Builders of small automatic machines (feeders, dispensers, labelling heads) need a compact servo motor. It runs from the 24 V three-phase drives already in their cabinets, which hold the current limit and read the angle over a 5 V RS-485 line. They bolt it to a bracket or gearhead and drive a pulley, pinion or gear from its keyed shaft. Other equipment stands against three sides and close behind, so only one long side is free for cables. The machine must know the shaft angle at power-up without a homing run. Splashes and dust reach the motor.

The buyer is a components maker that sells to many machine builders, so the mounting face must be the usual one for this frame. It has casting, rubber, sheet-metal, winding, grinding, moulding, machining, forging, presswork, electronics and finishing departments, and ordinary suppliers of bearings, magnets, fasteners, connectors and profiles.

| Need | Target or limit |
|---|---|
| Volume | 6,000 a year |
| Rated output, continuous at 40 °C on a 200 mm square metal plate | 100 W: 0.32 N m at 3,000 rpm |
| Peak torque; top speed | 0.95 N m for 3 s; 5,000 rpm |
| Shaft load | 76 N radial, 12.6 mm from the mounting face; 39 N axial, inward |
| Life at rated speed and radial load | 20,000 h |
| Mounting face | 40 mm square, pilot 30 h7 × 2 mm, four M4 threads on a 46 mm circle |
| Shaft | 8 h6 × 22 mm, DIN 6885 keyway 3 mm wide, M3 end thread |
| Length behind the mounting face | 100 mm at most |
| Height from the side opposite the cables, cable bends included | 75 mm at most |
| Mass without cables | 0.6 kg at most |
| Protection | IP54 |
| Factory cost | aim €95 |

# The design

**What the shaft and the drive ask for**

1. **Load cases.** Rated output is 0.32 N m × 314 rad/s = 100 W. The bearing centres lie 5.8 and 63 mm behind the mounting face, a span of 57.2 mm. The 76 N load overhangs the front one by 18.4 mm, so the rear bearing carries 76 × 18.4/57.2 = 24 N and the front one 100 N.

2. **Direct drive.** A 4:1 reducer would let the motor give a quarter of the torque. But 5,000 rpm at the shaft would then be 20,000 rpm inside, and gears add play and cost. A 35 mm stack gives the torque directly, so the rotor sits on the output shaft.

**Torque from a 36 mm stator**

3. **Twelve slots, eight poles.** Every tooth carries one coil, which keeps the end turns short. Four coils of 11 turns in series make a phase, in star. I estimate 0.123 mWb a tooth, so a phase links 44 × 0.123 = 5.4 mWb.
   - Torque: 1.5 × 4 pole pairs × 5.4 mWb × √2 = 0.046 N m per ampere rms. 7.4 A gives 0.34 N m, enough for 0.32 after drag. 23 A gives 1.05 N m before saturation, against 0.95.
   - Speed: at 5,000 rpm the line voltage peaks at 2,094 rad/s × 5.4 mWb × √3 = 19.6 V, under the 24 V supply.

4. **Separate teeth.** A one-piece ring is simpler to stack, but its slot mouths are 1.3 mm wide. A winding needle for 0.88 mm wire with 0.25 mm walls is 1.38 mm wide, and finished coils stand only 0.25 mm apart. So each tooth is stacked and wound alone, then twelve close into a ring, a vee tongue in each joint.

5. **Rotor.** Two rows of eight crowned magnets sit on a laminated core. Cogging repeats every 15°, so the rows are offset by 7.5° to cancel its main part. Glass tape goes over the magnets, and the rotor runs with a 0.3 mm gap. Even if the shaft were 7.4 mm thick throughout, the radial load would bow it by only about 0.01 mm between the bearings.

**Shaft, bearings and thrust**

6. **Front bearing 608, rear 696.** A slimmer 8 × 16 × 5 bearing, rated about 1.33 kN, would last (1,330/100)³ million turns, or 13,000 h at 3,000 rpm. That misses 20,000 h. The 608, at 3.3 kN, reaches about 200,000 h. The 696, at 1.24 kN and about 50 N equivalent load with its preload, reaches about 85,000 h.

7. **Where thrust goes.** A wave washer pushes the rotor forward with 20 N. An inward 39 N overcomes it, and the remaining 19 N passes through the front inner ring's press fit and bond to the bonded outer ring and its retaining ring. At the least k5 interference, 0.001 mm, the fit holds about 8 MPa × 151 mm² × 0.1 = 120 N cold. Bearing steel grows more than 420 stainless, by about 2.2 millionths per kelvin, so the fit holds less when warm: 60 K above room temperature takes 8 mm × 60 × 2.2/1,000,000 = 0.001 mm, all of that interference. So retaining compound for 180 °C also bonds the front inner ring to the shaft. The 19 N asks 19/151 = 0.13 MPa of it. Strong grades shear at over 15 MPa cold, and if warmth and pressing leave only a tenth, 1.5 MPa × 151 mm² still holds about 230 N. The bond makes the bearing harder to replace.

8. **Shaft in hardened 420 stainless.** Its worst section is the 7.7 mm grinding relief under the back of the front bearing: 1,340 N mm/45 mm³ = 30 MPa in bending, and 11 MPa in torsion at peak torque. Tripled for the relief's sharp corner, the bending is 90 MPa; 420 bears over 250 MPa in fatigue even unhardened. The standard shaft end sets the size, not strength.

**A housing that carries heat, earth and clamp**

9. **Aluminium, in three pieces.** Body and end plates weigh about 0.14 kg. In steel they would add 0.27 kg and break the mass limit.

10. **Body from its own extrusion.** Milling from solid would turn 57 of 87 cm³ into chips, which works against the cost aim. The profile brings the outline and the four tie-screw holes. The stator is 0.07 mm larger than its bore; heating the body to 180 °C opens it by 0.13 mm. Heat then flows through the body and flange into the machine's plate.

11. **Tie screws beside the mounting holes.** In line, an M4 thread and 5.2 mm of M2.5 thread would not both fit in an 8.5 mm flange. The four M2.5 × 60 screws engage it by 4.3 mm. They clamp unanodised joint faces, so the earth lug on the rear plate also earths the body, stator and flange.

**Angle at power-up, in a hot end**

12. **Magnetic encoder.** An optical disc needs a clean gap and a coded glass part. A 6 mm magnet on the shaft end and one chip give an absolute angle for less money. The magnet sits in a brass hub. Two steel sleeves dowel the encoder carrier to the rear plate and take the screws' clamp off its plastic.

**Cables on the one free side**

13. **Glands on top of the rear cover.** Pointing backward, an 8 mm gland and a 5.2 mm cable bent at two diameters would reach about 110 mm, past the 100 mm limit. On top, with the same bend, the cables turn forward and peak at about 65 mm.

14. **Plugs inside.** Power enters a three-pole plug through a window in the rear plate. The encoder has its own plug. Service loops let the cover stand 25 mm back while both are fitted. A cap on the body covers a window for probing the phases.

15. **Sealing.** A lip seal closes the shaft. O-rings close flange, rear plate, cover and gland ports, and a sponge gasket lies under the cap.

**Making, at 6,000 a year**

- Laminations: stamped, 840 stator and 70 rotor sheets a motor, so about 5 million teeth a year pay for a progressive die.
- Flange and rear plate: 6061-T6 bar, turned and milled, since bearing seats and spigots must be true.
- Shaft: turned, keyseated, hardened, then ground on its seats.
- Covers, insulators, encoder carrier: moulded, with draft and even walls. The rear cover needs one slide for its top ports.
- Gland block: die-cast, with its sealing face milled.
- Balance rings and magnet hub: turned brass.
- Slot liners and gasket: cut on steel-rule dies.
- Connection board and encoder board: etched FR4.
- Bought: bearings, magnets, seals, glands, plugs, screws, dowels, sleeves and inserts.

**Assembly and service**

1. Stack, line and wind each tooth; close the ring, solder the connection board and varnish.
2. Press dowels and stator key into the body, heat it and slide in the stator from the front.
3. Build, tape and balance the rotor; add its bearings, flange and seal, with retaining compound under the front inner ring.
4. Guide the rotor in, since the magnets pull sideways. Add wave washer, rear plate and tie screws.
5. Fit magnet hub, carrier and encoder board.
6. Wire the cover on the bench, connect lug and plugs, and close cover and cap.
7. Store the encoder's zero and error table against a reference.

For service, four screws free the cover; both cables then unplug, once the earth screw is out.

**Check against the brief**

| Target | Verdict |
|---|---|
| 0.32 N m continuous at 40 °C | To be tested: about 33 W of loss and an 85 K winding rise, both estimates |
| 0.95 N m peak, 5,000 rpm | To be tested: 1.05 N m before saturation; 19.6 V of 24 V. From hot, 3 s at 23 A bring the copper to about 170 °C, so the slot liner must change from class F (155 °C) to H |
| 76 N radial, 39 N inward | Radial met: 90 MPa in the shaft, notch included, against over 250. Inward to be tested warm: at the least fit the press holds 120 N cold against 19 N, but nothing at about 80 °C, where a tenth of the bond's cold strength would hold about 230 N |
| 20,000 h | Bearing fatigue life met; grease and lip seal to be tested |
| Mounting face, shaft | Met: 40 mm square, pilot 30 h7 × 2, four M4 on 46; shaft 8 h6 × 22, keyway 3, M3 |
| Length 100 mm | Met, 89 mm |
| Height 75 mm | Not shown: about 65 mm with the cables bent at two diameters; a bend of four would take all 75 mm. Cables rated for a tighter bend must be chosen, or the glands lowered |
| Mass 0.6 kg | Met: 0.45 kg rated; a sum of pieces nears 0.5 kg |
| Angle at power-up | Met, absolute in one turn, sent over 5 V RS-485 |
| IP54 | To be tested |
| €95 at 6,000 a year | Not costed; served by the extruded body, magnetic encoder and moulded covers |

Weak spots still open:
- The encoder board may reach 95 °C, with the drive's trip at 100 °C and its connector rated to 105 °C. Its heat at rated load must be worked out, and the board shielded if it nears the trip.
- Inward thrust above 20 N shifts the rotor by the front bearing's play. The buyer must say if that may be; otherwise a stiffer washer is needed, and the 696's life reworked.
- A mounting screw more than 8.5 mm deep meets the body and pushes the joint apart. The body needs a relief hole behind each thread.
- Only 0.9 mm of wall stands between each tie-screw hole and the stator bore. Its shrink-fit stress is still to be calculated; if it yields, the holes must move outward.

Open point, which only a trial can close:
- The front inner ring's hold on a warm shaft. It stops release until a warm motor has carried the 39 N.

design.py (build123d, millimetres) builds the pieces and their assembly, and ends with product, the parts list, where each made piece names the folder of its shop programs. Its other words: bodies: what moves as one, the first standing still; joins: how the copies of a body hold; joints: a tree, each at 0 in the pose drawn; flexible: thin and springy; cables: drawn only; order: each copy with the way it comes from, and how far; show: about six seconds of the product at work; stands: false if it is held, hung or bolted down; mounted: what a wall, door or bench holds; in_place: wound, tied or threaded where it sits; yearly: how many are made in a year; spec: the ratings, loads, sizes and flows of such a product; drives: what moves each axis; tools: tool points with their payload. Part 1 of 2:

FILE: design.py
"""Compact servo motor: 40 mm frame, 100 W, 24 V, 12 wound segments, 8 poles, magnetic absolute encoder."""

import math

from build123d import *


# Stations lie along the shaft from the mounting face, positive toward the shaft's tip.
# A piece on the axis is drawn with z along the shaft and y up.

# Frame
FRAME, FRAME_R = 40, 2
FLANGE_T, BODY_L, PLATE_T, COVER_L = 8.5, 54.5, 5, 21
BODY_AT = -FLANGE_T
PLATE_AT = BODY_AT - BODY_L
COVER_AT = PLATE_AT - PLATE_T
AXIS_H = FRAME / 2
EDGE, SEAM, LEAD = 0.4, 0.2, 0.3  # broken edges, the same at a joint, lead-ins
SPIGOT_PLAY = 0.03
TIE_AT, TIE_HOLE, TIE_L = (16.7, 11.7), 3, 60  # four M2.5 tie screws beside the mounting holes
TIES = [(i * TIE_AT[0], j * TIE_AT[1]) for i, j in ((1, 1), (-1, 1), (-1, -1), (1, -1))]
DOWEL_AT, DOWEL_D, DOWEL_L, DOWEL_IN = (10.8, 17.1), 2, 6, 3.5  # one in each end of the body clocks flange and rear plate
DOWEL_PRESS, DOWEL_SLIP, DOWEL_HOLE = DOWEL_D - 0.02, DOWEL_D + 0.05, 4
CORD, SEAL_W, SEAL_DEEP, SEAL_LAND = 1, 1.3, 0.8, 0.9  # O-ring grooves
PITCH = {2: 0.4, 2.5: 0.45, 3: 0.5, 4: 0.7, 8: 1}

# Front flange: the standard 40 mm servo face, pilot 30 h7 and four M4 on a 46 circle; the standard's sizes are taken
PILOT_D, PILOT_H = 30 - 0.01, 2  # the middle of h7
PILOT_RELIEF, PILOT_RELIEF_L = 0.2, 0.7  # undercut at the pilot's root, so that a sharp-edged bore lies flat on the face
MOUNT_PCD, MOUNT_M = 46, 4
MOUNTS = [(MOUNT_PCD / 2 * math.cos(a), MOUNT_PCD / 2 * math.sin(a)) for a in map(math.radians, range(45, 360, 90))]
LIP_D, LIP_W, LIP_AT = 15, 3, 1  # shaft seal 8 x 15 x 3
FRONT_BEARING, FRONT_AT = (8, 22, 7, 12.5), -2.3  # 608: bore, outside, width, inner ring
FRONT_SEAT = FRONT_BEARING[1] + 0.02  # the outer ring is bonded in: a press fit in aluminium lets go when warm
RELIEF_D = 19  # clears the bearing's shield
CLIP_D, CLIP_T, CLIP_GROOVE_W = 23, 1, 1.1  # groove for DIN 472 22 x 1
CLIP_AT = FRONT_AT - FRONT_BEARING[2]
FRONT_SPIGOT_L = 3.4  # 1.5 of land behind the circlip; leaves the end turns 0.8
TIE_M, TIE_TAP, TIE_DRILL = 2.5, 5.2, 6.2

# Stator: twelve T segments, each stacked, insulated and wound on its own and then slid into the ring
STATOR_D, STATOR_BORE, SHRINK_FIT = 36, 19, 0.07
SHEET, SHEETS = 0.5, 70
STACK = SHEET * SHEETS
STACK_AT = -17
STACK_END = STACK_AT - STACK
SLOTS, TOOTH_W, SLOT_MOUTH = 12, 2.5, 1.3
HALF_SLOT = 180 / SLOTS
SHOE_TIP, SHOE_BACK, SLOT_FLOOR, SLOT_R = 10, 10.4, 15.9, 0.4  # along the tooth, from the axis
TONGUE_R, TONGUE_W, TONGUE_H = 17.25, 1, 0.3  # a vee on one end of the yoke, and its groove in the other
BACK_GROOVE_W, BACK_GROOVE_DEEP = 2.1, 0.5  # the winder's chuck holds a segment by it; the top one takes the stator key
STATOR_KEY_D, STATOR_KEY_L, STATOR_KEY_AT, STATOR_KEY_IN = 2, 4, -45.5, 0.45
STATOR_KEY_HOLE = DOWEL_PRESS
LINER_T, LINER_OVER, LINER_SHOE, LINER_YOKE = 0.2, 0.4, 1.2, 2.7  # its flanges lie on shoe and yoke
WIRE, WIRE_PITCH, TURNS = 0.8, 0.89, (6, 4, 1)  # grade 2 enamel makes 0.884; turns in each layer
LAYERS = [TOOTH_W / 2 + LINER_T + WIRE_PITCH * (0.5 + k * math.cos(math.radians(30))) for k in range(len(TURNS))]
OUTER_TURN = SLOT_FLOOR - LINER_T - WIRE_PITCH / 2
CROWNS = (1.95, 3.2, 3.9)  # height of each layer's rear end turns, where they cross the layer below
JOG_R, JOG_ANGLE, FINISH_JOG, TAIL = 1.6, 42, 130, 0.6  # both leads step out into the rear insulator's slots
SADDLE_H, CHEEK_TO, CHEEK_W, CHEEK_H = LINER_OVER + LINER_T + TOOTH_W / 2, 10.35, 3.4, 3
WALL_FROM, WALL_R, WALL_W, FRONT_WALL_H, REAR_WALL_H = 15.72, 17.3, 8, 4.2, 5.6  # the board lies 0.85 clear of the end turns
LEAD_SLOT, PEG_D, PEG_L, PEG_R, PEG_HOLE = 0.8, 1, 2.2, 16.3, 1.2  # the slots pinch the enamel; the pegs enter the board before the leads
RING_BOARD_D, RING_BOARD_BORE, BOARD_T, COIL_HOLE = 34.6, 16.6, 1.2, 1.2
RING_BOARD_AT = STACK_END - REAR_WALL_H

# Phase connector: the socket stands on the connection board and looks back through the rear plate
PHASE_Y, PHASE_PITCH, PHASE_PIN, PHASE_HOLE = 11.6, 3.5, 1.2, 1.4
PHASE_BODY, PHASE_WALL, PHASE_KEY = (11.6, 4.8), 0.7, 1.2  # wide and high; two cut corners are its key
PHASE_SOCKET_L, PHASE_NOSE_L, PHASE_PLUG_L = 7, 5.5, 7
CATCH, CATCH_AT, ARM_T, ARM_H = (0.5, 1.5), 4, 0.6, 2  # a latch at each side

# Body
REAR_BORE = 35
WAY_AT, WAY_L, WAY_W = -57.7, 15, 4.4  # window under the cap: the phases are probed and their joints inspected through it

# Rotor
POLES, ROW_OFFSET = 8, 7.5
CORE_D, CORE_BORE, RIB_W, RIB_H = 14, 9.1, 0.6, 0.4
MAGNET_T, MAGNET_EDGE, MAGNET_ARC, MAGNET_L, BOND = 2.1, 0.8, 38.5, 17.3, 0.02
ROTOR_D = CORE_D + 2 * MAGNET_T
TAPE_T = 0.1
BALANCE_T, BALANCE_BORE = 3, 9

# Shaft: 8 h6 with a DIN 6885 keyway 3 x 1.8 and an M3 end hole; the standard's sizes are taken
SHAFT_D, SHAFT_OUT, SHAFT_EDGE = 8, 22, 0.5
KEY_W, KEY_DEEP, KEY_L, KEY_AT = 3 - 0.02, 1.8, 18, 12.6  # the middle of P9
END_M, END_TAP, END_DRILL, END_SINK = 3, 6, 8, 3.6
BEARING_FIT = 0.005  # k5
COLLAR_D, COLLAR_END = 11, STACK_AT + BALANCE_T
SEAT_D, SEAT_END = BALANCE_BORE + 0.025, STACK_END - BALANCE_T - 0.5
NECK_D, TAIL_D, SHAFT_END = 7.4, 5.98, -75
UNDERCUT_W, UNDERCUT = 1, 0.15  # grinding reliefs
SPLINE_W, SPLINE_FLOOR, TAB_PLAY = 3, 3.75, 0.1  # groove for the laminations' tabs
FLAT_DEEP, FLAT_L, CENTRE_D = 0.5, 4.5, 2

# Rear plate
REAR_BEARING, REAR_AT = (6, 15, 5, 8.9), -60.5  # 696
FLOAT, WAVE_H, WAVE_T, WAVE_D = 0.02, 0.7, 0.15, (11, 14.7)
REAR_SPIGOT_L, COVER_SPIGOT_L, COVER_PLAY = 2.8, 3, 0.2
WELL_D, THROAT_D = 31.4, 10
TIE_CLEAR, TIE_BORE, TIE_SUNK = 2.8, 4.8, 3.8
PASS_L, PASS_W = 16.2, 5.6  # window for the phase connector
EARTH_M, EARTH_L, EARTH_R, EARTH_ANGLE = 2.5, 6, 12.2, 33
DIMPLE_D, DIMPLE_DEEP, DIMPLE_X = 3.5, 2, 14.2
PRY_D, PRY_W, PRY_DEEP = 10, 6, 0.6

# Encoder
HUB_D, HUB_L, HUB_BORE, HUB_DEEP, HUB_VENT = 12, 9.5, 6, 6, 3
HUB_AT = SHAFT_END + HUB_DEEP
GRUB_M, GRUB_L, GRUB_AT, GRUB_ANGLES = 3, 3, -72.8, (90, 180)
SENSOR_MAGNET, CUP_D = (6, 2.5), 6.03
CARRIER_H, CARRIER_FOOT, CARRIER_TUBE, CARRIER_PLAY = 13.2, 1.5, (14, 17), 0.3
CARRIER_SCREW_L = 20
CARRIER_GAP = (-2, 138)  # the foot leaves these angles free for the earth lug and the phase plug
# Two steel sleeves are the carrier's dowels: they centre the sensor within 0.1, and take the screws' clamp off the plastic
SLEEVE_BORE, CARRIER_SLEEVE, SLEEVE_GRIP = 2.2, (4, 15), 3
SLEEVE_SEAT_D, SLEEVE_SEAT = CARRIER_SLEEVE[0] + 0.02, CARRIER_SLEEVE[1] - CARRIER_H
COLUMN_R, COLUMN_ANGLE, COLUMN_D, COLUMN_HOLE = 11.5, 165, 6.6, CARRIER_SLEEVE[0] - 0.04
COLUMNS = [(s * COLUMN_R * math.cos(math.radians(COLUMN_ANGLE)), s * COLUMN_R * math.sin(math.radians(COLUMN_ANGLE))) for s in (1, -1)]
PIN_D, PIN_R, PIN_ANGLES = 1.15, 7.75, (40, 235)
PINS = [(PIN_R * math.cos(a), PIN_R * math.sin(a)) for a in map(math.radians, PIN_ANGLES)]
ENCODER_D, ENCODER_HOLE, PIN_HOLE = 29, 2.2, 1.2
ENCODER_FLAT, ENCODER_NOTCH = 9, 6.2  # the phase plug passes over the flat, and the earth screw and its driver through the notch
ENCODER_AT = COVER_AT - CARRIER_H
SOCKET, SOCKET_AT, SOCKET_PITCH = (8.25, 4.05, 4.25), (-2.5, 8.1), 1.25  # JST GH, four poles: wide, deep, high; its mouth
PLUG, LATCH, LATCH_AT = (6.25, 5.7, 2.8), (2, 1.2, 0.35), -1.2  # wide, long, high; its thumb latch is drawn as one barb

# Rear cover
COVER_HALF, COVER_TOP, COVER_BOTTOM, COVER_DRAFT = 19.8, 19, -19.7, 0.8
REBATE_X, REBATE_Y = 15.7, -12.4
COVER_R, REBATE_R, COVER_EDGE = 1.8, 1, 0.9
POCKET_X, POCKET_L, POCKET_FLOOR, POCKET_R = (11.6, 18), 5.3, 15, 0.6
COVER_WALL, ROOM_D, MOUTH_L = 1.8, 34, 3.3
CORING_R, CORING_X, CORING_Y, CORING_TIP = 18.5, 18.2, (-10.8, 12.5), 0.8  # four corners are cored from the back, and drain there
NICHE_W, NICHE_H, NICHE_L = 1.8, 2.3, 10  # cores the wall behind each pocket, level with its floor
COVER_M, COVER_SCREW_L, COVER_SLEEVE = 2, 20, (3, 17)  # the screws clamp steel sleeves
COVER_CLEAR, COVER_BORE, COVER_SUNK = COVER_SLEEVE[0] + 0.05, 4.1, COVER_L - COVER_SLEEVE[1]
COVER_SCREWS = [(s * x, y) for x, y in ((16.5, 16), (12.3, -16.4)) for s in (1, -1)]
INSERT_D, INSERT_L, INSERT_HOLE, INSERT_DEEP = 3.5, 4, 3.1, 5  # the knurl melts 0.2 into the wall all round
PAD_R, PAD_FROM, PAD_CORE, PORT_D = 16, 10.5, (13, 17.1), 8.2  # a pad in the room backs each insert, and is cored behind it
PORT_CORD, PORT_SEAT_D, PORT_SEAT_DEEP = 1.2, 10.6, 0.9  # an O-ring under each gland
DRAFT = 1

# Gland block, glands and cables: (station, across)
BLOCK_X, BLOCK_NEAR, BLOCK_H, BLOCK_R, BLOCK_EDGE = (-88, -76.8), -16.5, 4.4, 1.2, 0.6
CAST_DRAFT, BLOCK_LIP, BLOCK_LIP_H = 2.5, 0.3, 0.7
GLANDS = [(-82.3, -4.3), (-77, 5.5)]  # encoder, power
BLOCK_SCREWS = [(-82.9, -12.2), (-81.3, 12.2)]
BOSS_R, EAR_R, SCREW_CLEAR, BLOCK_BORE, BLOCK_SUNK = 5.8, 3.8, 2.8, 5.3, 0.8
GLAND_M, GLAND_THREAD_L, GLAND_AF, GLAND_H, CABLE_D = 8, 5, 9, 8, 5.2
GLAND_RING, GLAND_NECK, GLAND_HEX, GLAND_CROWN = (9, 0.7), 8, (2.5, 5.9), 8.4

# Top cap
CAP_BASE, CAP_TOP, CAP_H, CAP_R, CAP_EDGE = (20.6, 25.4), (18.2, 21.8), 10.3, 1.3, 0.8
CAP_AT = -52
MARK_D, MARK_DEEP, MARK_H = 1.4, 0.1, 4.5  # a shallow dimple in its front wall
CAP_M, CAP_SCREW_Y, RECESS_W, RECESS_DEEP = 2.5, 8.8, 5.8, 2.3
CAP_WALL, CAP_BOSS, CAP_TAPPED = 1.8, 5.2, 5
CAP_SCREW_L, CAP_HEAD = 12, (4.5, 1.7)  # JIS B 1188
CAP_WASHER, CAP_SPRING = (5, 0.5), (4.8, 0.6)  # across and thick; they keep the tips off the stator, which lies under both holes
CAP_LIFT = CAP_WASHER[1] + CAP_SPRING[1]
SKIRT, GASKET_T, GASKET_GAP, GASKET_HOLE = 0.8, 1.5, 1, 3  # the skirt lands on the body and sets the gasket's squeeze

# Wires and plugs
CORE_WIRE, SIGNAL_WIRE = 1.5, 0.8
POWER_PLUG, SIGNAL_PLUG, PLUG_WALL = (2, 2, 5.7, 14), (3, 2, 3, 10), 0.6  # columns, rows, pitch, length
LUG_T, LUG_REACH, LUG_H, LOCK_D, LOCK_T = 0.6, 4.2, 4.5, 5.5, 0.4

LOW = (Align.CENTER, Align.CENTER, Align.MIN)
HIGH = (Align.CENTER, Align.CENTER, Align.MAX)


def polar(r, angle):
    return r * math.cos(math.radians(angle)), r * math.sin(math.radians(angle))


def from_behind(places):
    return [(-x, y) for x, y in places]


def both_sides(half):
    """A closed outline, symmetric about +y, from its right half; a third number is a corner's radius."""
    return [*half, *[(-x, *rest) for x, *rest in half[::-1]]]


def turned(outline):
    """The half section, as (diameter, z) points, of a shape that is revolved about z."""
    with BuildSketch(Plane.XZ, mode=Mode.PRIVATE) as half:
        with BuildLine():
            Polyline([(d / 2, z) for d, z in outline], close=True)
        make_face()
    return half.sketch


def spigot(bore, play, root, length):
    """Outline of a spigot with its O-ring groove, from its root to its tip; a negative length points to -z."""
    d, floor, way = bore - play, bore - 2 * SEAL_DEEP, math.copysign(1, length)
    a, b, tip = root + way * SEAL_LAND, root + way * (SEAL_LAND + SEAL_W), root + length
    return [(d, root), (d, a), (floor, a), (floor, b), (d, b), (d, tip - way * LEAD), (d - 2 * LEAD, tip)]


def blind_tap(m, tapped, drilled, sink):
    """Outline of a countersunk blind thread that runs from z = 0 toward -z."""
    core = m - PITCH[m]
    point = core / 2 / math.tan(math.radians(70))
    return [(0, 0), (sink, 0), (m, (m - sink) / 2), (m, -tapped), (core, -tapped), (core, -drilled), (0, -drilled - point)]


def dowel_hole(d, deep):
    """Outline of a reamed hole with its lead-in, from z = 0 toward -z."""
    return [(0, 0), (d + 2 * SEAM, 0), (d, -SEAM), (d, -deep), (0, -deep)]


# ---------------------------------------------------------------- housing
# Earth runs from the lug on the rear plate to body, stator and flange over bare metal: the well's floor, the four joint faces,
# the spigots, the dowel holes and the stator's seat are masked in anodising, and the tie screws clamp the faces together.

FLANGE_BACK = BODY_AT - FRONT_SPIGOT_L
PILOT = [(PILOT_D - 2 * EDGE, PILOT_H), (PILOT_D, PILOT_H - EDGE), (PILOT_D, PILOT_RELIEF_L),
         (PILOT_D - 2 * PILOT_RELIEF, PILOT_RELIEF_L / 2), (PILOT_D - 2 * PILOT_RELIEF, 0)]
FLANGE_BORE = [
    (FRONT_SEAT + 2 * LEAD, FLANGE_BACK), (FRONT_SEAT, FLANGE_BACK + LEAD),
    (FRONT_SEAT, FRONT_AT), (RELIEF_D, FRONT_AT), (RELIEF_D, LIP_AT - LIP_W), (LIP_D, LIP_AT - LIP_W),
    (LIP_D, PILOT_H - LEAD), (LIP_D + 2 * LEAD, PILOT_H),
]


def make_front_flange():
    with BuildPart() as flange:
        with BuildSketch():
            RectangleRounded(FRAME, FRAME, FRAME_R)
        extrude(amount=-FLANGE_T)
        chamfer(flange.edges().group_by(Axis.Z)[-1], EDGE)
        chamfer(flange.edges().group_by(Axis.Z)[0], SEAM)
        revolve(turned([(0, PILOT_H), *PILOT, (0, 0)]))
        revolve(turned([(0, BODY_AT), *spigot(STATOR_D, SPIGOT_PLAY, BODY_AT, -FRONT_SPIGOT_L), (0, FLANGE_BACK)]))
        revolve(turned([(0, FLANGE_BACK), *FLANGE_BORE, (0, PILOT_H)]), mode=Mode.SUBTRACT)
        with Locations((0, 0, CLIP_AT)):
            Cylinder(CLIP_D / 2, CLIP_GROOVE_W, align=HIGH, mode=Mode.SUBTRACT)
        with Locations(*MOUNTS):
            CounterSinkHole(MOUNT_M / 2, MOUNT_M / 2 + LEAD, FLANGE_T, 90)
        tie_hole = revolve(turned(blind_tap(TIE_M, TIE_TAP, TIE_DRILL, TIE_M + LEAD)), mode=Mode.PRIVATE)
        with Locations(*[Location((x, y, BODY_AT), (180, 0, 0)) for x, y in TIES]):
            add(tie_hole, mode=Mode.SUBTRACT)
        hole = revolve(turned(dowel_hole(DOWEL_SLIP, DOWEL_HOLE)), mode=Mode.PRIVATE)
        with Locations(Location((*DOWEL_AT, BODY_AT), (180, 0, 0))):
            add(hole, mode=Mode.SUBTRACT)
    return flange.part


BODY_BORE = [
    (STATOR_D + 2 * LEAD, 0), (STATOR_D, -2 * LEAD), (STATOR_D, STACK_END - BODY_AT),
    (REAR_BORE, STACK_END - BODY_AT), (REAR_BORE, 2 * LEAD - BODY_L), (REAR_BORE + 2 * LEAD, -BODY_L),
]


def make_body():
    with BuildPart() as body:
        with BuildSketch():
            RectangleRounded(FRAME, FRAME, FRAME_R)
            with Locations(*TIES):
                Circle(TIE_HOLE / 2, mode=Mode.SUBTRACT)
        extrude(amount=-BODY_L)
        revolve(turned([(0, 0), *BODY_BORE, (0, -BODY_L)]), mode=Mode.SUBTRACT)
        with BuildSketch(Plane.XZ.offset(-FRAME / 2)):
            with Locations((0, WAY_AT - BODY_AT)):
                SlotOverall(WAY_L, WAY_W)
            with Locations(*[(s * CAP_SCREW_Y, CAP_AT - BODY_AT) for s in (1, -1)]):
                Circle(CAP_M / 2)
            with Locations((0, STATOR_KEY_AT - BODY_AT)):
                Circle(STATOR_KEY_HOLE / 2)
        extrude(amount=FRAME / 4, mode=Mode.SUBTRACT)
        hole = revolve(turned(dowel_hole(DOWEL_PRESS, DOWEL_HOLE)), mode=Mode.PRIVATE)
        with Locations(DOWEL_AT, Location((*DOWEL_AT, -BODY_L), (180, 0, 0))):
            add(hole, mode=Mode.SUBTRACT)
    return body.part


PLATE_BACK = -PLATE_T - COVER_SPIGOT_L
SEAT_FLOOR = REAR_AT - REAR_BEARING[2] - WAVE_H - PLATE_AT
PLATE_SEAT = [
    (REAR_BEARING[1] + FLOAT + 2 * LEAD, REAR_SPIGOT_L), (REAR_BEARING[1] + FLOAT, REAR_SPIGOT_L - LEAD),
    (REAR_BEARING[1] + FLOAT, SEAT_FLOOR), (THROAT_D, SEAT_FLOOR),
]
PLATE_WELL = [(WELL_D + 2 * LEAD, PLATE_BACK), (WELL_D, PLATE_BACK + LEAD), (WELL_D, -PLATE_T), (THROAT_D, -PLATE_T)]
EARTH = polar(EARTH_R, EARTH_ANGLE)
PRY_X = FRAME / 2 + math.sqrt(PRY_D**2 - PRY_W**2) / 2


def make_rear_plate():
    with BuildPart() as plate:
        with BuildSketch():
            RectangleRounded(FRAME, FRAME, FRAME_R)
        extrude(amount=-PLATE_T)
        chamfer(plate.edges().group_by(Axis.Z)[0], SEAM)
        revolve(turned([(0, 0), *spigot(REAR_BORE, SPIGOT_PLAY, 0, REAR_SPIGOT_L), (0, REAR_SPIGOT_L)]))
        revolve(turned([(0, -PLATE_T), *spigot(REAR_BORE, COVER_PLAY, -PLATE_T, -COVER_SPIGOT_L), (0, PLATE_BACK)]))
        revolve(turned([(0, REAR_SPIGOT_L), *PLATE_SEAT, *PLATE_WELL[::-1], (0, PLATE_BACK)]), mode=Mode.SUBTRACT)
        with Locations(Plane(origin=(0, 0, -PLATE_T), x_dir=(1, 0, 0), z_dir=(0, 0, -1))):
            with Locations(*TIES):
                CounterBoreHole(TIE_CLEAR / 2, TIE_BORE / 2, TIE_SUNK, PLATE_T)
        hole = revolve(turned(dowel_hole(DOWEL_SLIP, DOWEL_HOLE)), mode=Mode.PRIVATE)
        with Locations(DOWEL_AT):
            add(hole, mode=Mode.SUBTRACT)
        seat = revolve(turned(dowel_hole(SLEEVE_SEAT_D, SLEEVE_SEAT)), mode=Mode.PRIVATE)
        with Locations(*[Location((x, y, -PLATE_T), (180, 0, 0)) for x, y in COLUMNS]):
            add(seat, mode=Mode.SUBTRACT)
        with BuildSketch(Plane.XY.offset(-PLATE_T)):
            with Locations(*COVER_SCREWS, *COLUMNS):
                Circle(COVER_M / 2)
            with Locations(EARTH):
                Circle(EARTH_M / 2)
            with Locations((0, PHASE_Y)):
                SlotOverall(PASS_L, PASS_W)
        extrude(amount=PLATE_T + REAR_SPIGOT_L, mode=Mode.SUBTRACT)
        with BuildSketch(Plane.XZ.offset(-FRAME / 2)):
            with Locations(*[(s * DIMPLE_X, -PLATE_T / 2) for s in (1, -1)]):
                Circle(DIMPLE_D / 2)
        extrude(amount=DIMPLE_DEEP, mode=Mode.SUBTRACT)
        with Locations((PRY_X, 0), (-PRY_X, 0)):
            Cylinder(PRY_D / 2, PRY_DEEP, align=HIGH, mode=Mode.SUBTRACT)
    return plate.part


def on_cover(places):
    """(station, across) places in the plane of the cover's top."""
    return [(across, station - COVER_AT) for station, across in places]


ROOM_L = COVER_L - COVER_WALL
ROOM_END = ROOM_D - 2 * (ROOM_L - MOUTH_L) * math.tan(math.radians(DRAFT))
COVER_ROOM = [(0, 0), (REAR_BORE + 2 * LEAD, 0), (REAR_BORE, -LEAD), (REAR_BORE, -MOUTH_L), (ROOM_D, -MOUTH_L),
              (ROOM_END, COVER_EDGE - ROOM_L), (ROOM_END - 2 * COVER_EDGE, -ROOM_L), (0, -ROOM_L)]


def corner_core(x, y, depth):
    """A three-cornered core between the round room and the cover's walls."""
    back = Plane.XY.offset(-COVER_L)
    with BuildPart(mode=Mode.PRIVATE) as core:
        with BuildSketch(back) as section:
            with Locations((x / 2, y / 2)):
                Rectangle(abs(x), abs(y))
            Circle(CORING_R, mode=Mode.SUBTRACT)
            fillet(section.vertices(), CORING_TIP)
        extrude(amount=depth)
        draft(core.faces().filter_by(Plane.XY, reverse=True), back, 0.55 * DRAFT)
    return core.part


def cover_room():
    with BuildPart(mode=Mode.PRIVATE) as room:
        revolve(turned(COVER_ROOM))
        with BuildSketch(Plane.XY.offset(-PAD_FROM)):
            with Locations(*[Rot(0, 0, math.degrees(math.atan2(COVER_TOP - INSERT_DEEP, x))) * Pos(PAD_R, 0) for _, x in BLOCK_SCREWS]):
                Rectangle(2 * COVER_WALL, 3 * INSERT_D, align=(Align.MIN, Align.CENTER))
        extrude(amount=PAD_FROM - COVER_L, taper=-DRAFT, mode=Mode.SUBTRACT)
    return room.part


def make_rear_cover():
    top = Plane.XZ.offset(-COVER_TOP)
    with BuildPart() as cover:
        with BuildSketch():
            Polygon(*both_sides([(REBATE_X, COVER_BOTTOM), (REBATE_X, REBATE_Y), (COVER_HALF, REBATE_Y), (COVER_HALF, COVER_TOP)]), align=None)
        extrude(amount=-COVER_L)
        sides = cover.faces().filter_by(Plane.XY, reverse=True).sort_by(Axis.Y)[:-1]  # the top stays level for the gland block
        draft(sides, Plane.XY, -COVER_DRAFT)
        corners = lambda: cover.edges().filter_by(lambda e: e.length > 0.9 * COVER_L and abs(e.tangent_at().Z) > 0.9)
        fillet(corners().filter_by(lambda e: e.center().Y < 0), REBATE_R)
        fillet(corners().group_by(Axis.Y)[-1], COVER_R)
        fillet(cover.edges().group_by(Axis.Z)[0], COVER_EDGE)
        add(cover_room(), mode=Mode.SUBTRACT)
        add([corner_core(s * CORING_X, y, ROOM_L) for s in (1, -1) for y in CORING_Y], mode=Mode.SUBTRACT)
        add([corner_core(math.copysign(PAD_CORE[0], x), PAD_CORE[1], COVER_L + z - INSERT_D) for x, z in on_cover(BLOCK_SCREWS)], mode=Mode.SUBTRACT)
        wide, middle = POCKET_X[1] - POCKET_X[0], sum(POCKET_X) / 2
        with BuildPart(mode=Mode.SUBTRACT) as pockets:
            with BuildSketch():
                with Locations((middle, POCKET_FLOOR), (-middle, POCKET_FLOOR)):
                    Rectangle(wide, COVER_TOP / 3, align=(Align.CENTER, Align.MIN))
            extrude(amount=-POCKET_L, taper=DRAFT)
            fillet(pockets.edges().group_by(Axis.Z)[0].filter_by(Axis.Y), POCKET_R)
            with BuildSketch():
                with Locations(*[(s * (POCKET_X[0] + NICHE_W / 2), POCKET_FLOOR) for s in (1, -1)]):
                    Rectangle(NICHE_W, NICHE_H, align=(Align.CENTER, Align.MIN))
            extrude(amount=-NICHE_L, taper=DRAFT)
        with BuildSketch(Plane.XY.offset(-COVER_L)):
            with Locations(*COVER_SCREWS):
                Circle(COVER_BORE / 2)
        extrude(amount=COVER_SUNK, taper=DRAFT / 2, mode=Mode.SUBTRACT)
        with BuildSketch(Plane.XY.offset(COVER_SUNK - COVER_L)):
            with Locations(*COVER_SCREWS):
                Circle(COVER_CLEAR / 2)
        extrude(amount=COVER_L - COVER_SUNK, taper=-0.55 * DRAFT, mode=Mode.SUBTRACT)
        with BuildSketch(top):
            with Locations(*on_cover(GLANDS)):
                Circle(PORT_D / 2)
        extrude(amount=COVER_TOP / 3, taper=DRAFT / 2, mode=Mode.SUBTRACT)
        with BuildSketch(top):
            with Locations(*on_cover(GLANDS)):
                Circle(PORT_SEAT_D / 2)
        extrude(amount=PORT_SEAT_DEEP, mode=Mode.SUBTRACT)
        with BuildSketch(top):
            with Locations(*on_cover(BLOCK_SCREWS)):
                Circle(INSERT_HOLE / 2)
        extrude(amount=INSERT_DEEP, mode=Mode.SUBTRACT)
    return cover.part


def on_block(places):
    """(station, across) places about the encoder's gland."""
    return [(x - GLANDS[0][0], y - GLANDS[0][1]) for x, y in places]


def block_outline():
    """A bar under the near screw and gland, a round boss under the far gland, and an ear for the far screw."""
    (back, near), (front, _), boss, ear = on_block([(BLOCK_X[0], BLOCK_NEAR), (BLOCK_X[1], BLOCK_NEAR), GLANDS[1], BLOCK_SCREWS[1]])
    with BuildSketch(mode=Mode.PRIVATE) as outline:
        Polygon((back, near), (front, near), (front, boss[1]), ear, (ear[0] - EAR_R, ear[1]),
                (ear[0] - EAR_R, boss[1] - 2), (back, 3), align=None)
        with Locations(Location(boss, 180)):
            Circle(BOSS_R)
        with Locations(Location(ear, 180)):
            Circle(EAR_R)
        fillet(outline.vertices().filter_by(lambda v: abs(v.Y - ear[1]) > 0.01), BLOCK_R)
    return outline.sketch


def block_foot():
    with BuildSketch(mode=Mode.PRIVATE) as foot:
        add(block_outline())
        offset(amount=BLOCK_LIP)
    return foot.sketch


def make_gland_block():
    with BuildPart() as lip:
        extrude(block_foot(), BLOCK_LIP_H, dir=(0, 0, 1))
        draft(lip.faces().filter_by(lambda f: abs(f.normal_at().Z) < 0.5), Plane.XY, 2 * CAST_DRAFT)
    with BuildPart() as block:
        extrude(block_outline(), BLOCK_H, dir=(0, 0, 1))
        draft(block.faces().filter_by(lambda f: abs(f.normal_at().Z) < 0.5), Plane.XY, CAST_DRAFT)
        fillet(block.edges().group_by(Axis.Z)[-1], BLOCK_EDGE)
        add(lip.part)
        with Locations(*on_block(GLANDS)):
            Hole(GLAND_M / 2)
        with Locations(*[(x, y, BLOCK_H) for x, y in on_block(BLOCK_SCREWS)]):
            CounterBoreHole(SCREW_CLEAR / 2, BLOCK_BORE / 2, BLOCK_SUNK)
    return block.part


def cap_size(z, inset):
    return [b + (t - b) * z / CAP_H - 2 * inset for b, t in zip(CAP_BASE, CAP_TOP)]


def cap_section(z, inset):
    with BuildSketch(Plane.XY.offset(z), mode=Mode.PRIVATE) as section:
        RectangleRounded(*cap_size(z, inset), max(CAP_R - inset, 0.5))
    return section.sketch


def cap_slots(z, width):
    """A round-ended slot from each screw out past the cap's end."""
    with BuildSketch(Plane.XY.offset(z), mode=Mode.PRIVATE) as slots:
        with Locations((0, 2 * CAP_SCREW_Y), (0, -2 * CAP_SCREW_Y)):
            SlotCenterToCenter(2 * CAP_SCREW_Y, width, rotation=90)
    return slots.sketch


def make_top_cap():
    seat, roof = CAP_H - RECESS_DEEP, CAP_H - CAP_WALL
    with BuildPart() as room:
        loft([cap_section(0, CAP_WALL), cap_section(roof, CAP_WALL)], ruled=True)
        fillet(room.edges().group_by(Axis.Z)[-1], EDGE)
        extrude(cap_slots(0, CAP_BOSS), roof, taper=-DRAFT, mode=Mode.SUBTRACT)
        extrude(cap_slots(seat - CAP_WALL, RECESS_W + 2 * CAP_WALL), roof, taper=-DRAFT, mode=Mode.SUBTRACT)
    with BuildPart() as cap:
        loft([cap_section(0, 0), cap_section(CAP_H, 0)], ruled=True)
        fillet(cap.edges().group_by(Axis.Z)[-1], CAP_EDGE)
        add(room.part, mode=Mode.SUBTRACT)
        loft([cap_section(0, SKIRT), cap_section(GASKET_GAP, SKIRT)], ruled=True, mode=Mode.SUBTRACT)
        extrude(cap_slots(seat, RECESS_W), CAP_H, taper=-2 * DRAFT, mode=Mode.SUBTRACT)
        with BuildSketch(Plane.XY.offset(seat)):
            with Locations((0, CAP_SCREW_Y), (0, -CAP_SCREW_Y)):
                Circle(SCREW_CLEAR / 2)
        extrude(amount=-seat, taper=-0.6 * DRAFT, mode=Mode.SUBTRACT)
        ball = MARK_D**2 / (8 * MARK_DEEP)
        with Locations(Pos(cap_size(MARK_H, 0)[0] / 2, 0, MARK_H) * Rot(0, -math.degrees(math.atan2(CAP_BASE[0] - CAP_TOP[0], 2 * CAP_H)), 0) * Pos(ball - MARK_DEEP, 0)):
            Sphere(ball, mode=Mode.SUBTRACT)
    return cap.part


def make_cap_gasket():
    with BuildPart() as gasket:
        with BuildSketch():
            RectangleRounded(*cap_size(GASKET_GAP, SKIRT + 0.1), CAP_R / 2)
            with Locations((WAY_AT - CAP_AT, 0)):
                SlotOverall(WAY_L - 0.6, WAY_W - 0.4, rotation=90, mode=Mode.SUBTRACT)
            with Locations((0, CAP_SCREW_Y), (0, -CAP_SCREW_Y), (STATOR_KEY_AT - CAP_AT, 0)):
                Circle(GASKET_HOLE / 2, mode=Mode.SUBTRACT)
        extrude(amount=GASKET_T)
    return gasket.part


# ---------------------------------------------------------------- stator

def rounded_polygon(points):
    with BuildSketch(mode=Mode.PRIVATE) as shape:
        Polygon(*[p[:2] for p in points], align=None)
        for x, y, r in (p for p in points if len(p) > 2):
            fillet(shape.vertices().sort_by_distance((x, y, 0))[0], r)
    return shape.sketch


def on_joint(side, r, aside=0.0):
    """A point on the right (1) or left (-1) joint of the segment on +y, or so far clockwise from it."""
    at = Vector(aside, r).rotate(Axis.Z, -side * HALF_SLOT)
    return at.X, at.Y


def yoke_end(side):
    """From the slot outward: the tongue on the right, the groove on the left."""
    return [on_joint(side, SLOT_FLOOR / math.cos(math.radians(HALF_SLOT))), on_joint(side, TONGUE_R - TONGUE_W / 2),
            on_joint(side, TONGUE_R, TONGUE_H), on_joint(side, TONGUE_R + TONGUE_W / 2), on_joint(side, FRAME / 2)]


SHOE = (SHOE_TIP * math.tan(math.radians(HALF_SLOT)) - SLOT_MOUTH / 2 / math.cos(math.radians(HALF_SLOT)), SHOE_TIP)
SHOE_SLOPE = math.degrees(math.atan2(SHOE_BACK - SHOE_TIP, SHOE[0] - TOOTH_W / 2))


def make_stator_lamination():
    """One tooth with its shoe and its share of the yoke."""
    flank = [on_joint(1, STATOR_BORE / 2 - 1, -SLOT_MOUTH / 2), SHOE, (TOOTH_W / 2, SHOE_BACK, SLOT_R), (TOOTH_W / 2, SLOT_FLOOR, SLOT_R)]
    with BuildPart() as lamination:
        with BuildSketch():
            add(rounded_polygon([*flank, *yoke_end(1), *yoke_end(-1)[::-1], *both_sides(flank)[len(flank):]]))
            Circle((STATOR_D + SHRINK_FIT) / 2, mode=Mode.INTERSECT)
            Circle(STATOR_BORE / 2, mode=Mode.SUBTRACT)
            with Locations((0, STATOR_D / 2)):
                RectangleRounded(BACK_GROOVE_W, 2 * BACK_GROOVE_DEEP, SHEET / 4, mode=Mode.SUBTRACT)
        extrude(amount=SHEET)
    return lamination.part


def liner_line(inset):
    """The liner's channel on the tooth's right flank, from the shoe to the yoke, so far off the iron."""
    root = Vector(TOOTH_W / 2 + inset, SHOE_BACK + inset * math.tan(math.radians(45 - SHOE_SLOPE / 2)))
    tip = Vector(TOOTH_W / 2, SHOE_BACK) + Vector(LINER_SHOE, inset).rotate(Axis.Z, -SHOE_SLOPE)
    return [(tip.X, tip.Y), (root.X, root.Y), (root.X, SLOT_FLOOR - inset), (TOOTH_W / 2 + LINER_YOKE, SLOT_FLOOR - inset)]


def make_slot_liner():
    outer, inner = liner_line(0), liner_line(LINER_T)
    outline = [outer[0], *[(*p, SLOT_R) for p in outer[1:3]], outer[3], inner[3], *[(*p, SLOT_R - LINER_T) for p in inner[2:0:-1]], inner[0]]
    with BuildPart() as liner:
        extrude(rounded_polygon(outline), STACK + 2 * LINER_OVER, dir=(0, 0, 1))
    return liner.part


def coil_legs():
    """Where the wire lies beside the tooth on +y, leg by leg, and its layer: up the left flank and down the right one."""
    first = [OUTER_TURN - k * WIRE_PITCH for k in range(TURNS[0])]
    second = [OUTER_TURN - (k + 0.5) * WIRE_PITCH for k in range(TURNS[1])][::-1]
    return [(Vector(s * LAYERS[n], y), n) for n, layer in enumerate((first, second, first[:TURNS[2]])) for y in layer for s in (-1, 1)]


JOG = 2 * JOG_R * (1 - math.cos(math.radians(JOG_ANGLE)))
JOGS = [Vector(0, 1), Vector(polar(1, FINISH_JOG))]  # the ways that start and finish step
COIL_ENDS = [coil_legs()[k][0] + way * JOG for k, way in zip((0, -1), JOGS)]


def end_insulator(wall_h):
    """Saddle, inner cheek and outer wall for one end of a segment; the ends of the two liners locate it."""
    with BuildPart() as insulator:
        with BuildSketch(Plane.XZ.offset(0.3 - CHEEK_TO)):
            Rectangle(TOOTH_W, SADDLE_H - TOOTH_W / 2, align=(Align.CENTER, Align.MIN))
            with Locations((0, SADDLE_H - TOOTH_W / 2)):
                Circle(TOOTH_W / 2)
            split(bisect_by=Plane.XZ, keep=Keep.BOTTOM)
        extrude(amount=CHEEK_TO - WALL_FROM - 0.6)
        with BuildSketch():
            with Locations((0, STATOR_BORE / 2)):
                Rectangle(CHEEK_W, CHEEK_TO - STATOR_BORE / 2, align=(Align.CENTER, Align.MIN))
        extrude(amount=CHEEK_H, taper=0.55 * DRAFT)
        with BuildSketch():
            Circle(WALL_R)
            with Locations((0, WALL_FROM)):
                Rectangle(WALL_W, WALL_R, align=(Align.CENTER, Align.MIN), mode=Mode.INTERSECT)
        extrude(amount=wall_h, taper=0.55 * DRAFT)
        with BuildSketch():
            tip, *corners, _ = liner_line(0)
            Polygon(tip, *corners, (WALL_W, SLOT_FLOOR), (WALL_W, tip[1]), align=None)
            mirror(about=Plane.YZ)
        extrude(amount=LINER_OVER, dir=(0, 0, 1), mode=Mode.SUBTRACT)
    return insulator.part


def make_front_insulator():
    return end_insulator(FRONT_WALL_H)


def make_rear_insulator():
    """Its wall carries the connection board on a peg, and holds both leads upright in slots."""
    with BuildPart() as insulator:
        add(end_insulator(REAR_WALL_H))
        with BuildSketch():
            for end, way in zip(COIL_ENDS, JOGS):
                SlotCenterPoint(*from_behind([tuple(end - way * JOG)[:2], tuple(end)[:2]]), LEAD_SLOT)
        extrude(amount=REAR_WALL_H, taper=-0.55 * DRAFT, mode=Mode.SUBTRACT)
        with Locations((0, PEG_R, REAR_WALL_H)):
            Cylinder(PEG_D / 2, PEG_L, align=LOW)
        chamfer(insulator.edges().group_by(Axis.Z)[-1], LEAD)
    return insulator.part


def coil_path():
    """The wire's centre line from the start lead on: ("feed", length) and ("bend", angle, radius, toward). The stack runs from z = 0 to STACK."""
    legs, tip, jog, along = coil_legs(), -REAR_WALL_H - BOARD_T - TAIL, math.radians(JOG_ANGLE), Vector(0, 0, 1)
    step_aside = lambda way, heading: [("bend", JOG_ANGLE, JOG_R, way), ("bend", JOG_ANGLE, JOG_R, heading * math.sin(jog) - way * math.cos(jog))]
    z = -LINER_OVER
    lead = ("feed", z - 2 * JOG_R * math.sin(jog) - tip)
    moves = [lead, *step_aside(-JOGS[0], along)]
    for k, ((here, _), (there, layer)) in enumerate(zip(legs, legs[1:])):
        step = there - here
        end = step.length / 2 - LINER_OVER - CROWNS[layer] if k % 2 else STACK + LINER_OVER
        moves += [("feed", abs(end - z)), ("bend", 180, step.length / 2, step.normalized())]
        z = end
    return COIL_ENDS[0] + along * tip, [*moves, ("feed", z + LINER_OVER), *step_aside(JOGS[1], -along), lead]


def make_coil():
    start, moves = coil_path()
    at, heading = start, Vector(0, 0, 1)
    with BuildPart() as coil:
        with BuildLine() as path:
            for kind, size, *bend in moves:
                if kind == "feed":
                    piece = Line(at, at + heading * size)
                else:
                    (radius, toward), a = bend, math.radians(size)
                    piece = ThreePointArc(*[at + heading * radius * math.sin(t) + toward * radius * (1 - math.cos(t)) for t in (0, a / 2, a)])
                at, heading = piece @ 1, piece % 1
        with BuildSketch(Plane(start)):
            Circle(WIRE / 2)
        sweep(path=path.wire())
    return coil.part


def on_ring_board(point, tooth):
    """Where a point of the coil on that tooth, counted from the top, meets the connection board, seen from behind."""
    at = Vector(point).rotate(Axis.Z, tooth * 360 / SLOTS)
    return -at.X, at.Y


PHASE_PADS = [(k * PHASE_PITCH, PHASE_Y) for k in (-1, 0, 1)]  # U, V, W, seen from behind
PEG_HOLES = [on_ring_board((0, PEG_R), k) for k in range(SLOTS)]


def make_connection_board():
    with BuildPart() as board:
        with BuildSketch():
            Circle(RING_BOARD_D / 2)
            Circle(RING_BOARD_BORE / 2, mode=Mode.SUBTRACT)
            with Locations(*[on_ring_board(p, k) for k in range(SLOTS) for p in COIL_ENDS]):
                Circle(COIL_HOLE / 2, mode=Mode.SUBTRACT)
            with Locations(*PEG_HOLES):
                Circle(PEG_HOLE / 2, mode=Mode.SUBTRACT)
            with Locations(*PHASE_PADS):
                Circle(PHASE_HOLE / 2, mode=Mode.SUBTRACT)
        extrude(amount=BOARD_T)
    return board.part


# ---------------------------------------------------------------- rotor

def journal(d, shoulder, way):
    """The grinding relief where a journal meets its shoulder, from the journal toward the shoulder."""
    return [(d, shoulder - way * UNDERCUT_W), (d - 2 * UNDERCUT, shoulder - way * UNDERCUT_W), (d - 2 * UNDERCUT, shoulder)]


FRONT_JOURNAL, REAR_JOURNAL = FRONT_BEARING[0] + BEARING_FIT, REAR_BEARING[0] + BEARING_FIT
REAR_END = REAR_AT - REAR_BEARING[2]


def make_shaft():
    outline = [
        (0, SHAFT_OUT), (SHAFT_D - 2 * SHAFT_EDGE, SHAFT_OUT), (SHAFT_D, SHAFT_OUT - SHAFT_EDGE), (SHAFT_D, FRONT_AT), (FRONT_JOURNAL, FRONT_AT),
        *journal(FRONT_JOURNAL, CLIP_AT, -1), (COLLAR_D, CLIP_AT), (COLLAR_D, COLLAR_END), *journal(SEAT_D, COLLAR_END, 1)[::-1],
        (SEAT_D, SEAT_END + LEAD), (SEAT_D - 2 * LEAD, SEAT_END), (NECK_D, SEAT_END), (NECK_D, REAR_AT), *journal(REAR_JOURNAL, REAR_AT, 1)[::-1],
        (REAR_JOURNAL, REAR_END), (TAIL_D, REAR_END), (TAIL_D, SHAFT_END + LEAD), (TAIL_D - 2 * LEAD, SHAFT_END),
        (CENTRE_D, SHAFT_END), (0, SHAFT_END + CENTRE_D / 2 / math.tan(math.radians(30))),
    ]
    with BuildPart() as shaft:
        revolve(turned(outline))
        revolve(turned([(d, z + SHAFT_OUT) for d, z in blind_tap(END_M, END_TAP, END_DRILL, END_SINK)]), mode=Mode.SUBTRACT)
        with BuildSketch(Plane.XZ.offset(KEY_DEEP - SHAFT_D / 2)):
            with Locations((0, KEY_AT)):
                SlotOverall(KEY_L, KEY_W, rotation=90)
        extrude(amount=-SHAFT_D, mode=Mode.SUBTRACT)
        with BuildSketch(Plane.XZ.offset(-SPLINE_FLOOR)):
            with Locations((0, (STACK_AT + SEAT_END) / 2)):
                SlotCenterToCenter(STACK_AT - SEAT_END, SPLINE_W, rotation=90)
        extrude(amount=-SHAFT_D, mode=Mode.SUBTRACT)
        with Locations((0, TAIL_D / 2 - FLAT_DEEP, SHAFT_END)):
            Box(TAIL_D, TAIL_D, FLAT_L, align=(Align.CENTER, Align.MIN, Align.MIN), mode=Mode.SUBTRACT)
    return shaft.part


def make_rotor_lamination():
    """Its poles stand half the row offset beside the tab, so that a row turned over gives the whole offset."""
    with BuildPart() as lamination:
        with BuildSketch():
            Circle(CORE_D / 2)
            with PolarLocations(CORE_D / 2, POLES, (360 / POLES + ROW_OFFSET) / 2):
                Rectangle(2 * RIB_H, RIB_W)
            Circle(CORE_BORE / 2, mode=Mode.SUBTRACT)
            with Locations((0, SPLINE_FLOOR + TAB_PLAY)):
                Rectangle(SPLINE_W - TAB_PLAY, 1, align=(Align.CENTER, Align.MIN))
        extrude(amount=SHEET)
    return lamination.part


def make_rotor_magnet():
    """Crowned, and bonded on +x."""
    r, half = CORE_D / 2 + BOND, MAGNET_ARC / 2
    with BuildPart() as magnet:
        with BuildSketch():
            with BuildLine():
                inner = ThreePointArc(polar(r, -half), (r, 0), polar(r, half))
                outer = ThreePointArc(polar(r + MAGNET_EDGE, -half), (ROTOR_D / 2, 0), polar(r + MAGNET_EDGE, half))
                Line(inner @ 0, outer @ 0)
                Line(inner @ 1, outer @ 1)
            make_face()
        extrude(amount=MAGNET_L)
    return magnet.part


def ring(bore, outside, length, edge=0.0):
    with BuildPart() as part:
        with BuildSketch():
            Circle(outside / 2)
            Circle(bore / 2, mode=Mode.SUBTRACT)
        extrude(amount=length)
        if edge:
            chamfer(part.edges().filter_by(GeomType.CIRCLE), edge)
    return part.part


def make_balance_ring():
    return ring(BALANCE_BORE, ROTOR_D, BALANCE_T, LEAD)


def make_rotor_tape():
    return ring(ROTOR_D, ROTOR_D + 2 * TAPE_T, STACK + BALANCE_T)


# ---------------------------------------------------------------- encoder

HUB_SEAT = [(HUB_BORE + 2 * LEAD, 0), (HUB_BORE, -LEAD), (HUB_BORE, -HUB_DEEP), (HUB_VENT, -HUB_DEEP)]
HUB_CUP = [(CUP_D + 2 * LEAD, -HUB_L), (CUP_D, LEAD - HUB_L), (CUP_D, SENSOR_MAGNET[1] - HUB_L), (HUB_VENT, SENSOR_MAGNET[1] - HUB_L)]


def make_magnet_hub():
    with BuildPart() as hub:
        Cylinder(HUB_D / 2, HUB_L, align=HIGH)
        chamfer(hub.edges().filter_by(GeomType.CIRCLE), LEAD)
        revolve(turned([(0, 0), *HUB_SEAT, *HUB_CUP[::-1], (0, -HUB_L)]), mode=Mode.SUBTRACT)
        with BuildSketch(*[Plane((0, 0, GRUB_AT - HUB_AT), z_dir=(*polar(1, a), 0)) for a in GRUB_ANGLES]):
            Circle(GRUB_M / 2)
        extrude(amount=HUB_D, mode=Mode.SUBTRACT)
    return hub.part


def make_encoder_carrier():
    bore, tube = CARRIER_TUBE
    with BuildPart() as carrier:
        with BuildSketch():
            Circle((WELL_D - CARRIER_PLAY) / 2)
            Polygon((0, 0), *[polar(WELL_D, a) for a in (CARRIER_GAP[0], sum(CARRIER_GAP) / 2, CARRIER_GAP[1])], align=None, mode=Mode.SUBTRACT)
        extrude(amount=-CARRIER_FOOT)
        with BuildSketch():
            Circle(tube / 2 + 0.2)
        extrude(amount=-CARRIER_H, taper=0.6 * DRAFT)
        with BuildSketch():
            Rectangle(2 * COLUMN_R, CARRIER_FOOT, rotation=COLUMN_ANGLE)
        extrude(amount=-CARRIER_H, taper=0.6 * DRAFT)
        with BuildSketch():
            with Locations(*COLUMNS):
                Circle(COLUMN_D / 2)
        extrude(amount=-CARRIER_H, taper=0.6 * DRAFT)
        with BuildSketch(Plane.XY.offset(-CARRIER_H)):
            Circle(bore / 2)
        extrude(amount=CARRIER_H, taper=-0.6 * DRAFT, mode=Mode.SUBTRACT)
        with Locations(*COLUMNS):
            Hole(COLUMN_HOLE / 2)
        with BuildSketch(Plane.XY.offset(SLEEVE_GRIP - CARRIER_H)):
            with Locations(*COLUMNS):
                Circle(COLUMN_HOLE / 2)
        extrude(amount=CARRIER_H - SLEEVE_GRIP, taper=-0.6 * DRAFT, mode=Mode.SUBTRACT)
        with Locations(*[(x, y, -CARRIER_H) for x, y in PINS]):
            Cylinder(PIN_D / 2, BOARD_T + LEAD, align=HIGH)
        chamfer(carrier.edges().group_by(Axis.Z)[0], LEAD)
    return carrier.part


def make_encoder_board():
    with BuildPart() as board:
        with BuildSketch():
            Circle(ENCODER_D / 2)
            with Locations((0, ENCODER_FLAT)):
                Rectangle(ENCODER_D, ENCODER_D, align=(Align.CENTER, Align.MIN), mode=Mode.SUBTRACT)
            SlotCenterPoint(*from_behind([polar(ENCODER_D, EARTH_ANGLE), EARTH]), ENCODER_NOTCH, mode=Mode.SUBTRACT)
            with Locations(*from_behind(COLUMNS)):
                Circle(ENCODER_HOLE / 2, mode=Mode.SUBTRACT)
            with Locations(*from_behind(PINS)):
                Circle(PIN_HOLE / 2, mode=Mode.SUBTRACT)
        extrude(amount=BOARD_T)
    return board.part

# ---------------------------------------------------------------- bought parts

def make_screw(m, length, head_d, head_h, key):
    """ISO 4762, with a hexagon socket."""
    with BuildPart() as screw:
        Cylinder(head_d / 2, head_h, align=LOW)
        chamfer(screw.edges().group_by(Axis.Z)[-1], m / 12)
        Cylinder(m / 2, length, align=HIGH)
        chamfer(screw.edges().group_by(Axis.Z)[0], m / 9)
        with BuildSketch(Plane.XY.offset(head_h)):
            RegularPolygon(key / 2, 6, major_radius=False)
        extrude(amount=-head_h / 2, mode=Mode.SUBTRACT)
    return screw.part


def make_pan_screw(length, m=2.5, head_d=5, head_h=2.1):
    """ISO 7045, with a cross recess."""
    with BuildPart() as screw:
        Cylinder(head_d / 2, head_h, align=LOW)
        fillet(screw.edges().group_by(Axis.Z)[-1], head_h * 0.6)
        Cylinder(m / 2, length, align=HIGH)
        chamfer(screw.edges().group_by(Axis.Z)[0], m / 9)
        with BuildSketch(Plane.XZ, Plane.YZ):
            Polygon((-0.6 * m, head_h), (-0.15 * m, head_h / 3), (0.15 * m, head_h / 3), (0.6 * m, head_h), align=None)
        extrude(amount=m / 8, both=True, mode=Mode.SUBTRACT)
    return screw.part


def make_earth_screw():
    """With its captive toothed washer."""
    with BuildPart() as screw:
        Cylinder(LOCK_D / 2, LOCK_T, align=LOW)
        with Locations((0, 0, LOCK_T)):
            add(make_pan_screw(EARTH_L))
    return screw.part


def make_cap_screw():
    """With its captive plain washer, and its spring washer pressed flat."""
    with BuildPart() as screw:
        Cylinder(CAP_WASHER[0] / 2, CAP_WASHER[1], align=LOW)
        with Locations((0, 0, CAP_LIFT)):
            Cylinder(CAP_SPRING[0] / 2, CAP_SPRING[1], align=HIGH)
            add(make_pan_screw(CAP_SCREW_L, CAP_M, *CAP_HEAD))
    return screw.part


def make_set_screw():
    with BuildPart() as screw:
        Cylinder(GRUB_M / 2, GRUB_L, align=HIGH)
        chamfer(screw.edges().group_by(Axis.Z)[0], GRUB_M / 9)
        with BuildSketch():
            RegularPolygon(GRUB_M / 4, 6, major_radius=False)
        extrude(amount=-1.2, mode=Mode.SUBTRACT)
    return screw.part


def make_insert():
    with BuildPart() as insert:
        Cylinder(INSERT_D / 2, INSERT_L, align=HIGH)
        Hole(CAP_M / 2)
    return insert.part


def make_dowel(d, length):
    """ISO 2338."""
    with BuildPart() as dowel:
        Cylinder(d / 2, length, align=LOW)
        chamfer(dowel.edges().filter_by(GeomType.CIRCLE), d / 10)
    return dowel.part


def make_sleeve(d, length):
    with BuildPart() as sleeve:
        Cylinder(d / 2, length, align=LOW)
        chamfer(sleeve.edges().filter_by(GeomType.CIRCLE), d / 40)
        Hole(SLEEVE_BORE / 2)
    return sleeve.part


def ball_track(size, play):
    bore, outside, width, _ = size
    with BuildPart() as track:
        with Locations((0, 0, width / 2)):
            Torus((bore + outside) / 4, 0.15 * (outside - bore) + play)
    return track.part


def make_inner_ring(size):
    with BuildPart() as inner:
        add(ring(size[0], size[3], size[2]))
        add(ball_track(size, 0.01), mode=Mode.SUBTRACT)
    return inner.part


def make_outer_ring(size):
    with BuildPart() as outer:
        add(ring(size[3] + 0.2, size[1], size[2]))
        add(ball_track(size, 0))
    return outer.part


def make_o_ring(bore, cord=CORD):
    with BuildPart() as o_ring:
        Torus((bore + cord) / 2, cord / 2)
    return o_ring.part


def make_retaining_ring():
    with BuildPart() as clip:
        with BuildSketch():
            Circle(CLIP_D / 2)
            with Locations((0, 0.5)):
                Circle(9.5, mode=Mode.SUBTRACT)
            with Locations((3.3, 8.6), (-3.3, 8.6)):
                Circle(1.8)
                Circle(0.75, mode=Mode.SUBTRACT)
            Rectangle(3.6, CLIP_D, align=(Align.CENTER, Align.MIN), mode=Mode.SUBTRACT)
        extrude(amount=CLIP_T)
    return clip.part


def make_wave_washer():
    """Three waves, as fitted."""
    with BuildPart() as washer:
        for k in range(6):
            sections = []
            for step in range(5):
                angle = 60 * k + 15 * step
                z = (WAVE_H - WAVE_T) * (1 - math.cos(math.radians(3 * angle))) / 2
                corners = [(*polar(d / 2, angle), z + t) for d, t in zip((*WAVE_D, *WAVE_D[::-1]), (0, 0, WAVE_T, WAVE_T))]
                sections.append(Face(Wire.make_polygon(corners)))
            loft(sections, ruled=True)
    return washer.part


def make_shaft_seal():
    with BuildPart() as seal:
        revolve(turned([(LIP_D, 0), (LIP_D, -LIP_W), (13.4, -LIP_W), (13.4, -0.9), (10.2, -0.9), (9.8, -2.6), (8.6, -2.6), (SHAFT_D, -2.2), (SHAFT_D, -1.9),
                        (8.8, -1.1), (8.6, 0), (10.4, 0), (10.8, -0.25), (12.4, -0.25), (12.8, 0)]))
    return seal.part


def make_gland():
    (ring_d, ring_h), (low, high), corners = GLAND_RING, GLAND_HEX, GLAND_AF / math.cos(math.radians(30))
    with BuildPart() as gland:
        with BuildSketch(Plane.XY.offset(low)):
            RegularPolygon(GLAND_AF / 2, 6, major_radius=False)
        extrude(amount=high - low)
        revolve(turned([(0, low), (GLAND_AF - 0.2, low), (corners, low + 0.5), (corners, high - 0.5), (GLAND_AF - 0.2, high), (0, high)]), mode=Mode.INTERSECT)
        revolve(turned([(0, -GLAND_THREAD_L), (GLAND_M - 0.8, -GLAND_THREAD_L), (GLAND_M, 0.4 - GLAND_THREAD_L), (GLAND_M, 0), (ring_d, 0), (ring_d, ring_h - 0.2), (GLAND_NECK, ring_h),
                        (GLAND_NECK, high), (GLAND_CROWN, high), (GLAND_CROWN, GLAND_H - 0.5), (GLAND_CROWN - 1, GLAND_H), (0, GLAND_H)]))
        Hole(CABLE_D / 2 + 0.2)
        with Locations((0, 0, low)):
            Cylinder(CABLE_D / 2 + 0.8, GLAND_H - low - 1, align=LOW, mode=Mode.SUBTRACT)
    return gland.part


def make_gland_seal():
    return ring(CABLE_D, CABLE_D + 1.6, GLAND_H - GLAND_HEX[0] - 1)


def make_sensor_magnet():
    with BuildPart() as magnet:
        Cylinder(SENSOR_MAGNET[0] / 2, SENSOR_MAGNET[1], align=LOW)
        chamfer(magnet.edges().filter_by(GeomType.CIRCLE), 0.15)
    return magnet.part


def make_earth_lug():
    """A ring tongue with its crimp barrel bent up."""
    with BuildPart() as lug:
        with BuildSketch():
            Circle(2.5)
            with Locations((LUG_REACH / 2, 0)):
                SlotCenterToCenter(LUG_REACH, 2.6)
            Circle(SCREW_CLEAR / 2, mode=Mode.SUBTRACT)
        extrude(amount=LUG_T)
        with BuildSketch(Plane.XY.offset(LUG_T)):
            with Locations((LUG_REACH, 0)):
                Circle(1.2)
                Circle(CORE_WIRE / 2, mode=Mode.SUBTRACT)
        extrude(amount=LUG_H - LUG_T)
    return lug.part


def phase_section(z, inset):
    """The connector's outline with its two cut corners, so far inside the shroud."""
    with BuildSketch(Plane.XY.offset(z), mode=Mode.PRIVATE) as section:
        Rectangle(*[size - 2 * inset for size in PHASE_BODY])
        chamfer(section.vertices().group_by(Axis.Y)[-1], PHASE_KEY - inset / 2)
    return section.sketch


def make_phase_socket():
    """Stands on z = 0, with its three pins in the board and a catch at each side."""
    side = PHASE_BODY[0] / 2
    with BuildPart() as socket:
        extrude(phase_section(0, 0), PHASE_SOCKET_L)
        extrude(phase_section(PHASE_SOCKET_L, PHASE_WALL), -PHASE_NOSE_L, mode=Mode.SUBTRACT)
        with GridLocations(PHASE_PITCH, 0, 3, 1):
            Cylinder(PHASE_PIN / 2, BOARD_T, align=HIGH)
        with BuildSketch(Plane.XZ):
            Polygon((side, CATCH_AT), (side + CATCH[0], CATCH_AT), (side, CATCH_AT + CATCH[1]), align=None)
            mirror(about=Plane.YZ)
        extrude(amount=ARM_H / 2, both=True)
    return socket.part


def make_phase_plug():
    """Mated on the socket at z = 0; squeezing the tails of its two latches frees it."""
    side, inner, end = PHASE_BODY[0] / 2, PHASE_BODY[0] / 2 + CATCH[0] + 0.1, PHASE_SOCKET_L + PHASE_PLUG_L
    root, hook = PHASE_SOCKET_L + PHASE_PLUG_L / 2, CATCH_AT - 0.05
    with BuildPart() as plug:
        extrude(phase_section(PHASE_SOCKET_L, 0), PHASE_PLUG_L)
        extrude(phase_section(PHASE_SOCKET_L, PHASE_WALL + 0.05), 0.1 - PHASE_NOSE_L)
        chamfer(plug.edges().group_by(Axis.Z)[0], LEAD)
        with BuildSketch(Plane.XZ):
            Polygon((side + 0.05, hook), (inner, hook - CATCH[1]), (inner + ARM_T, hook - CATCH[1]), (inner + ARM_T, end), (inner, end),
                    (inner, root + ARM_T), (side, root + ARM_T), (side, root), (inner, root), (inner, hook), align=None)
            mirror(about=Plane.YZ)
        extrude(amount=ARM_H / 2, both=True)
    return plug.part
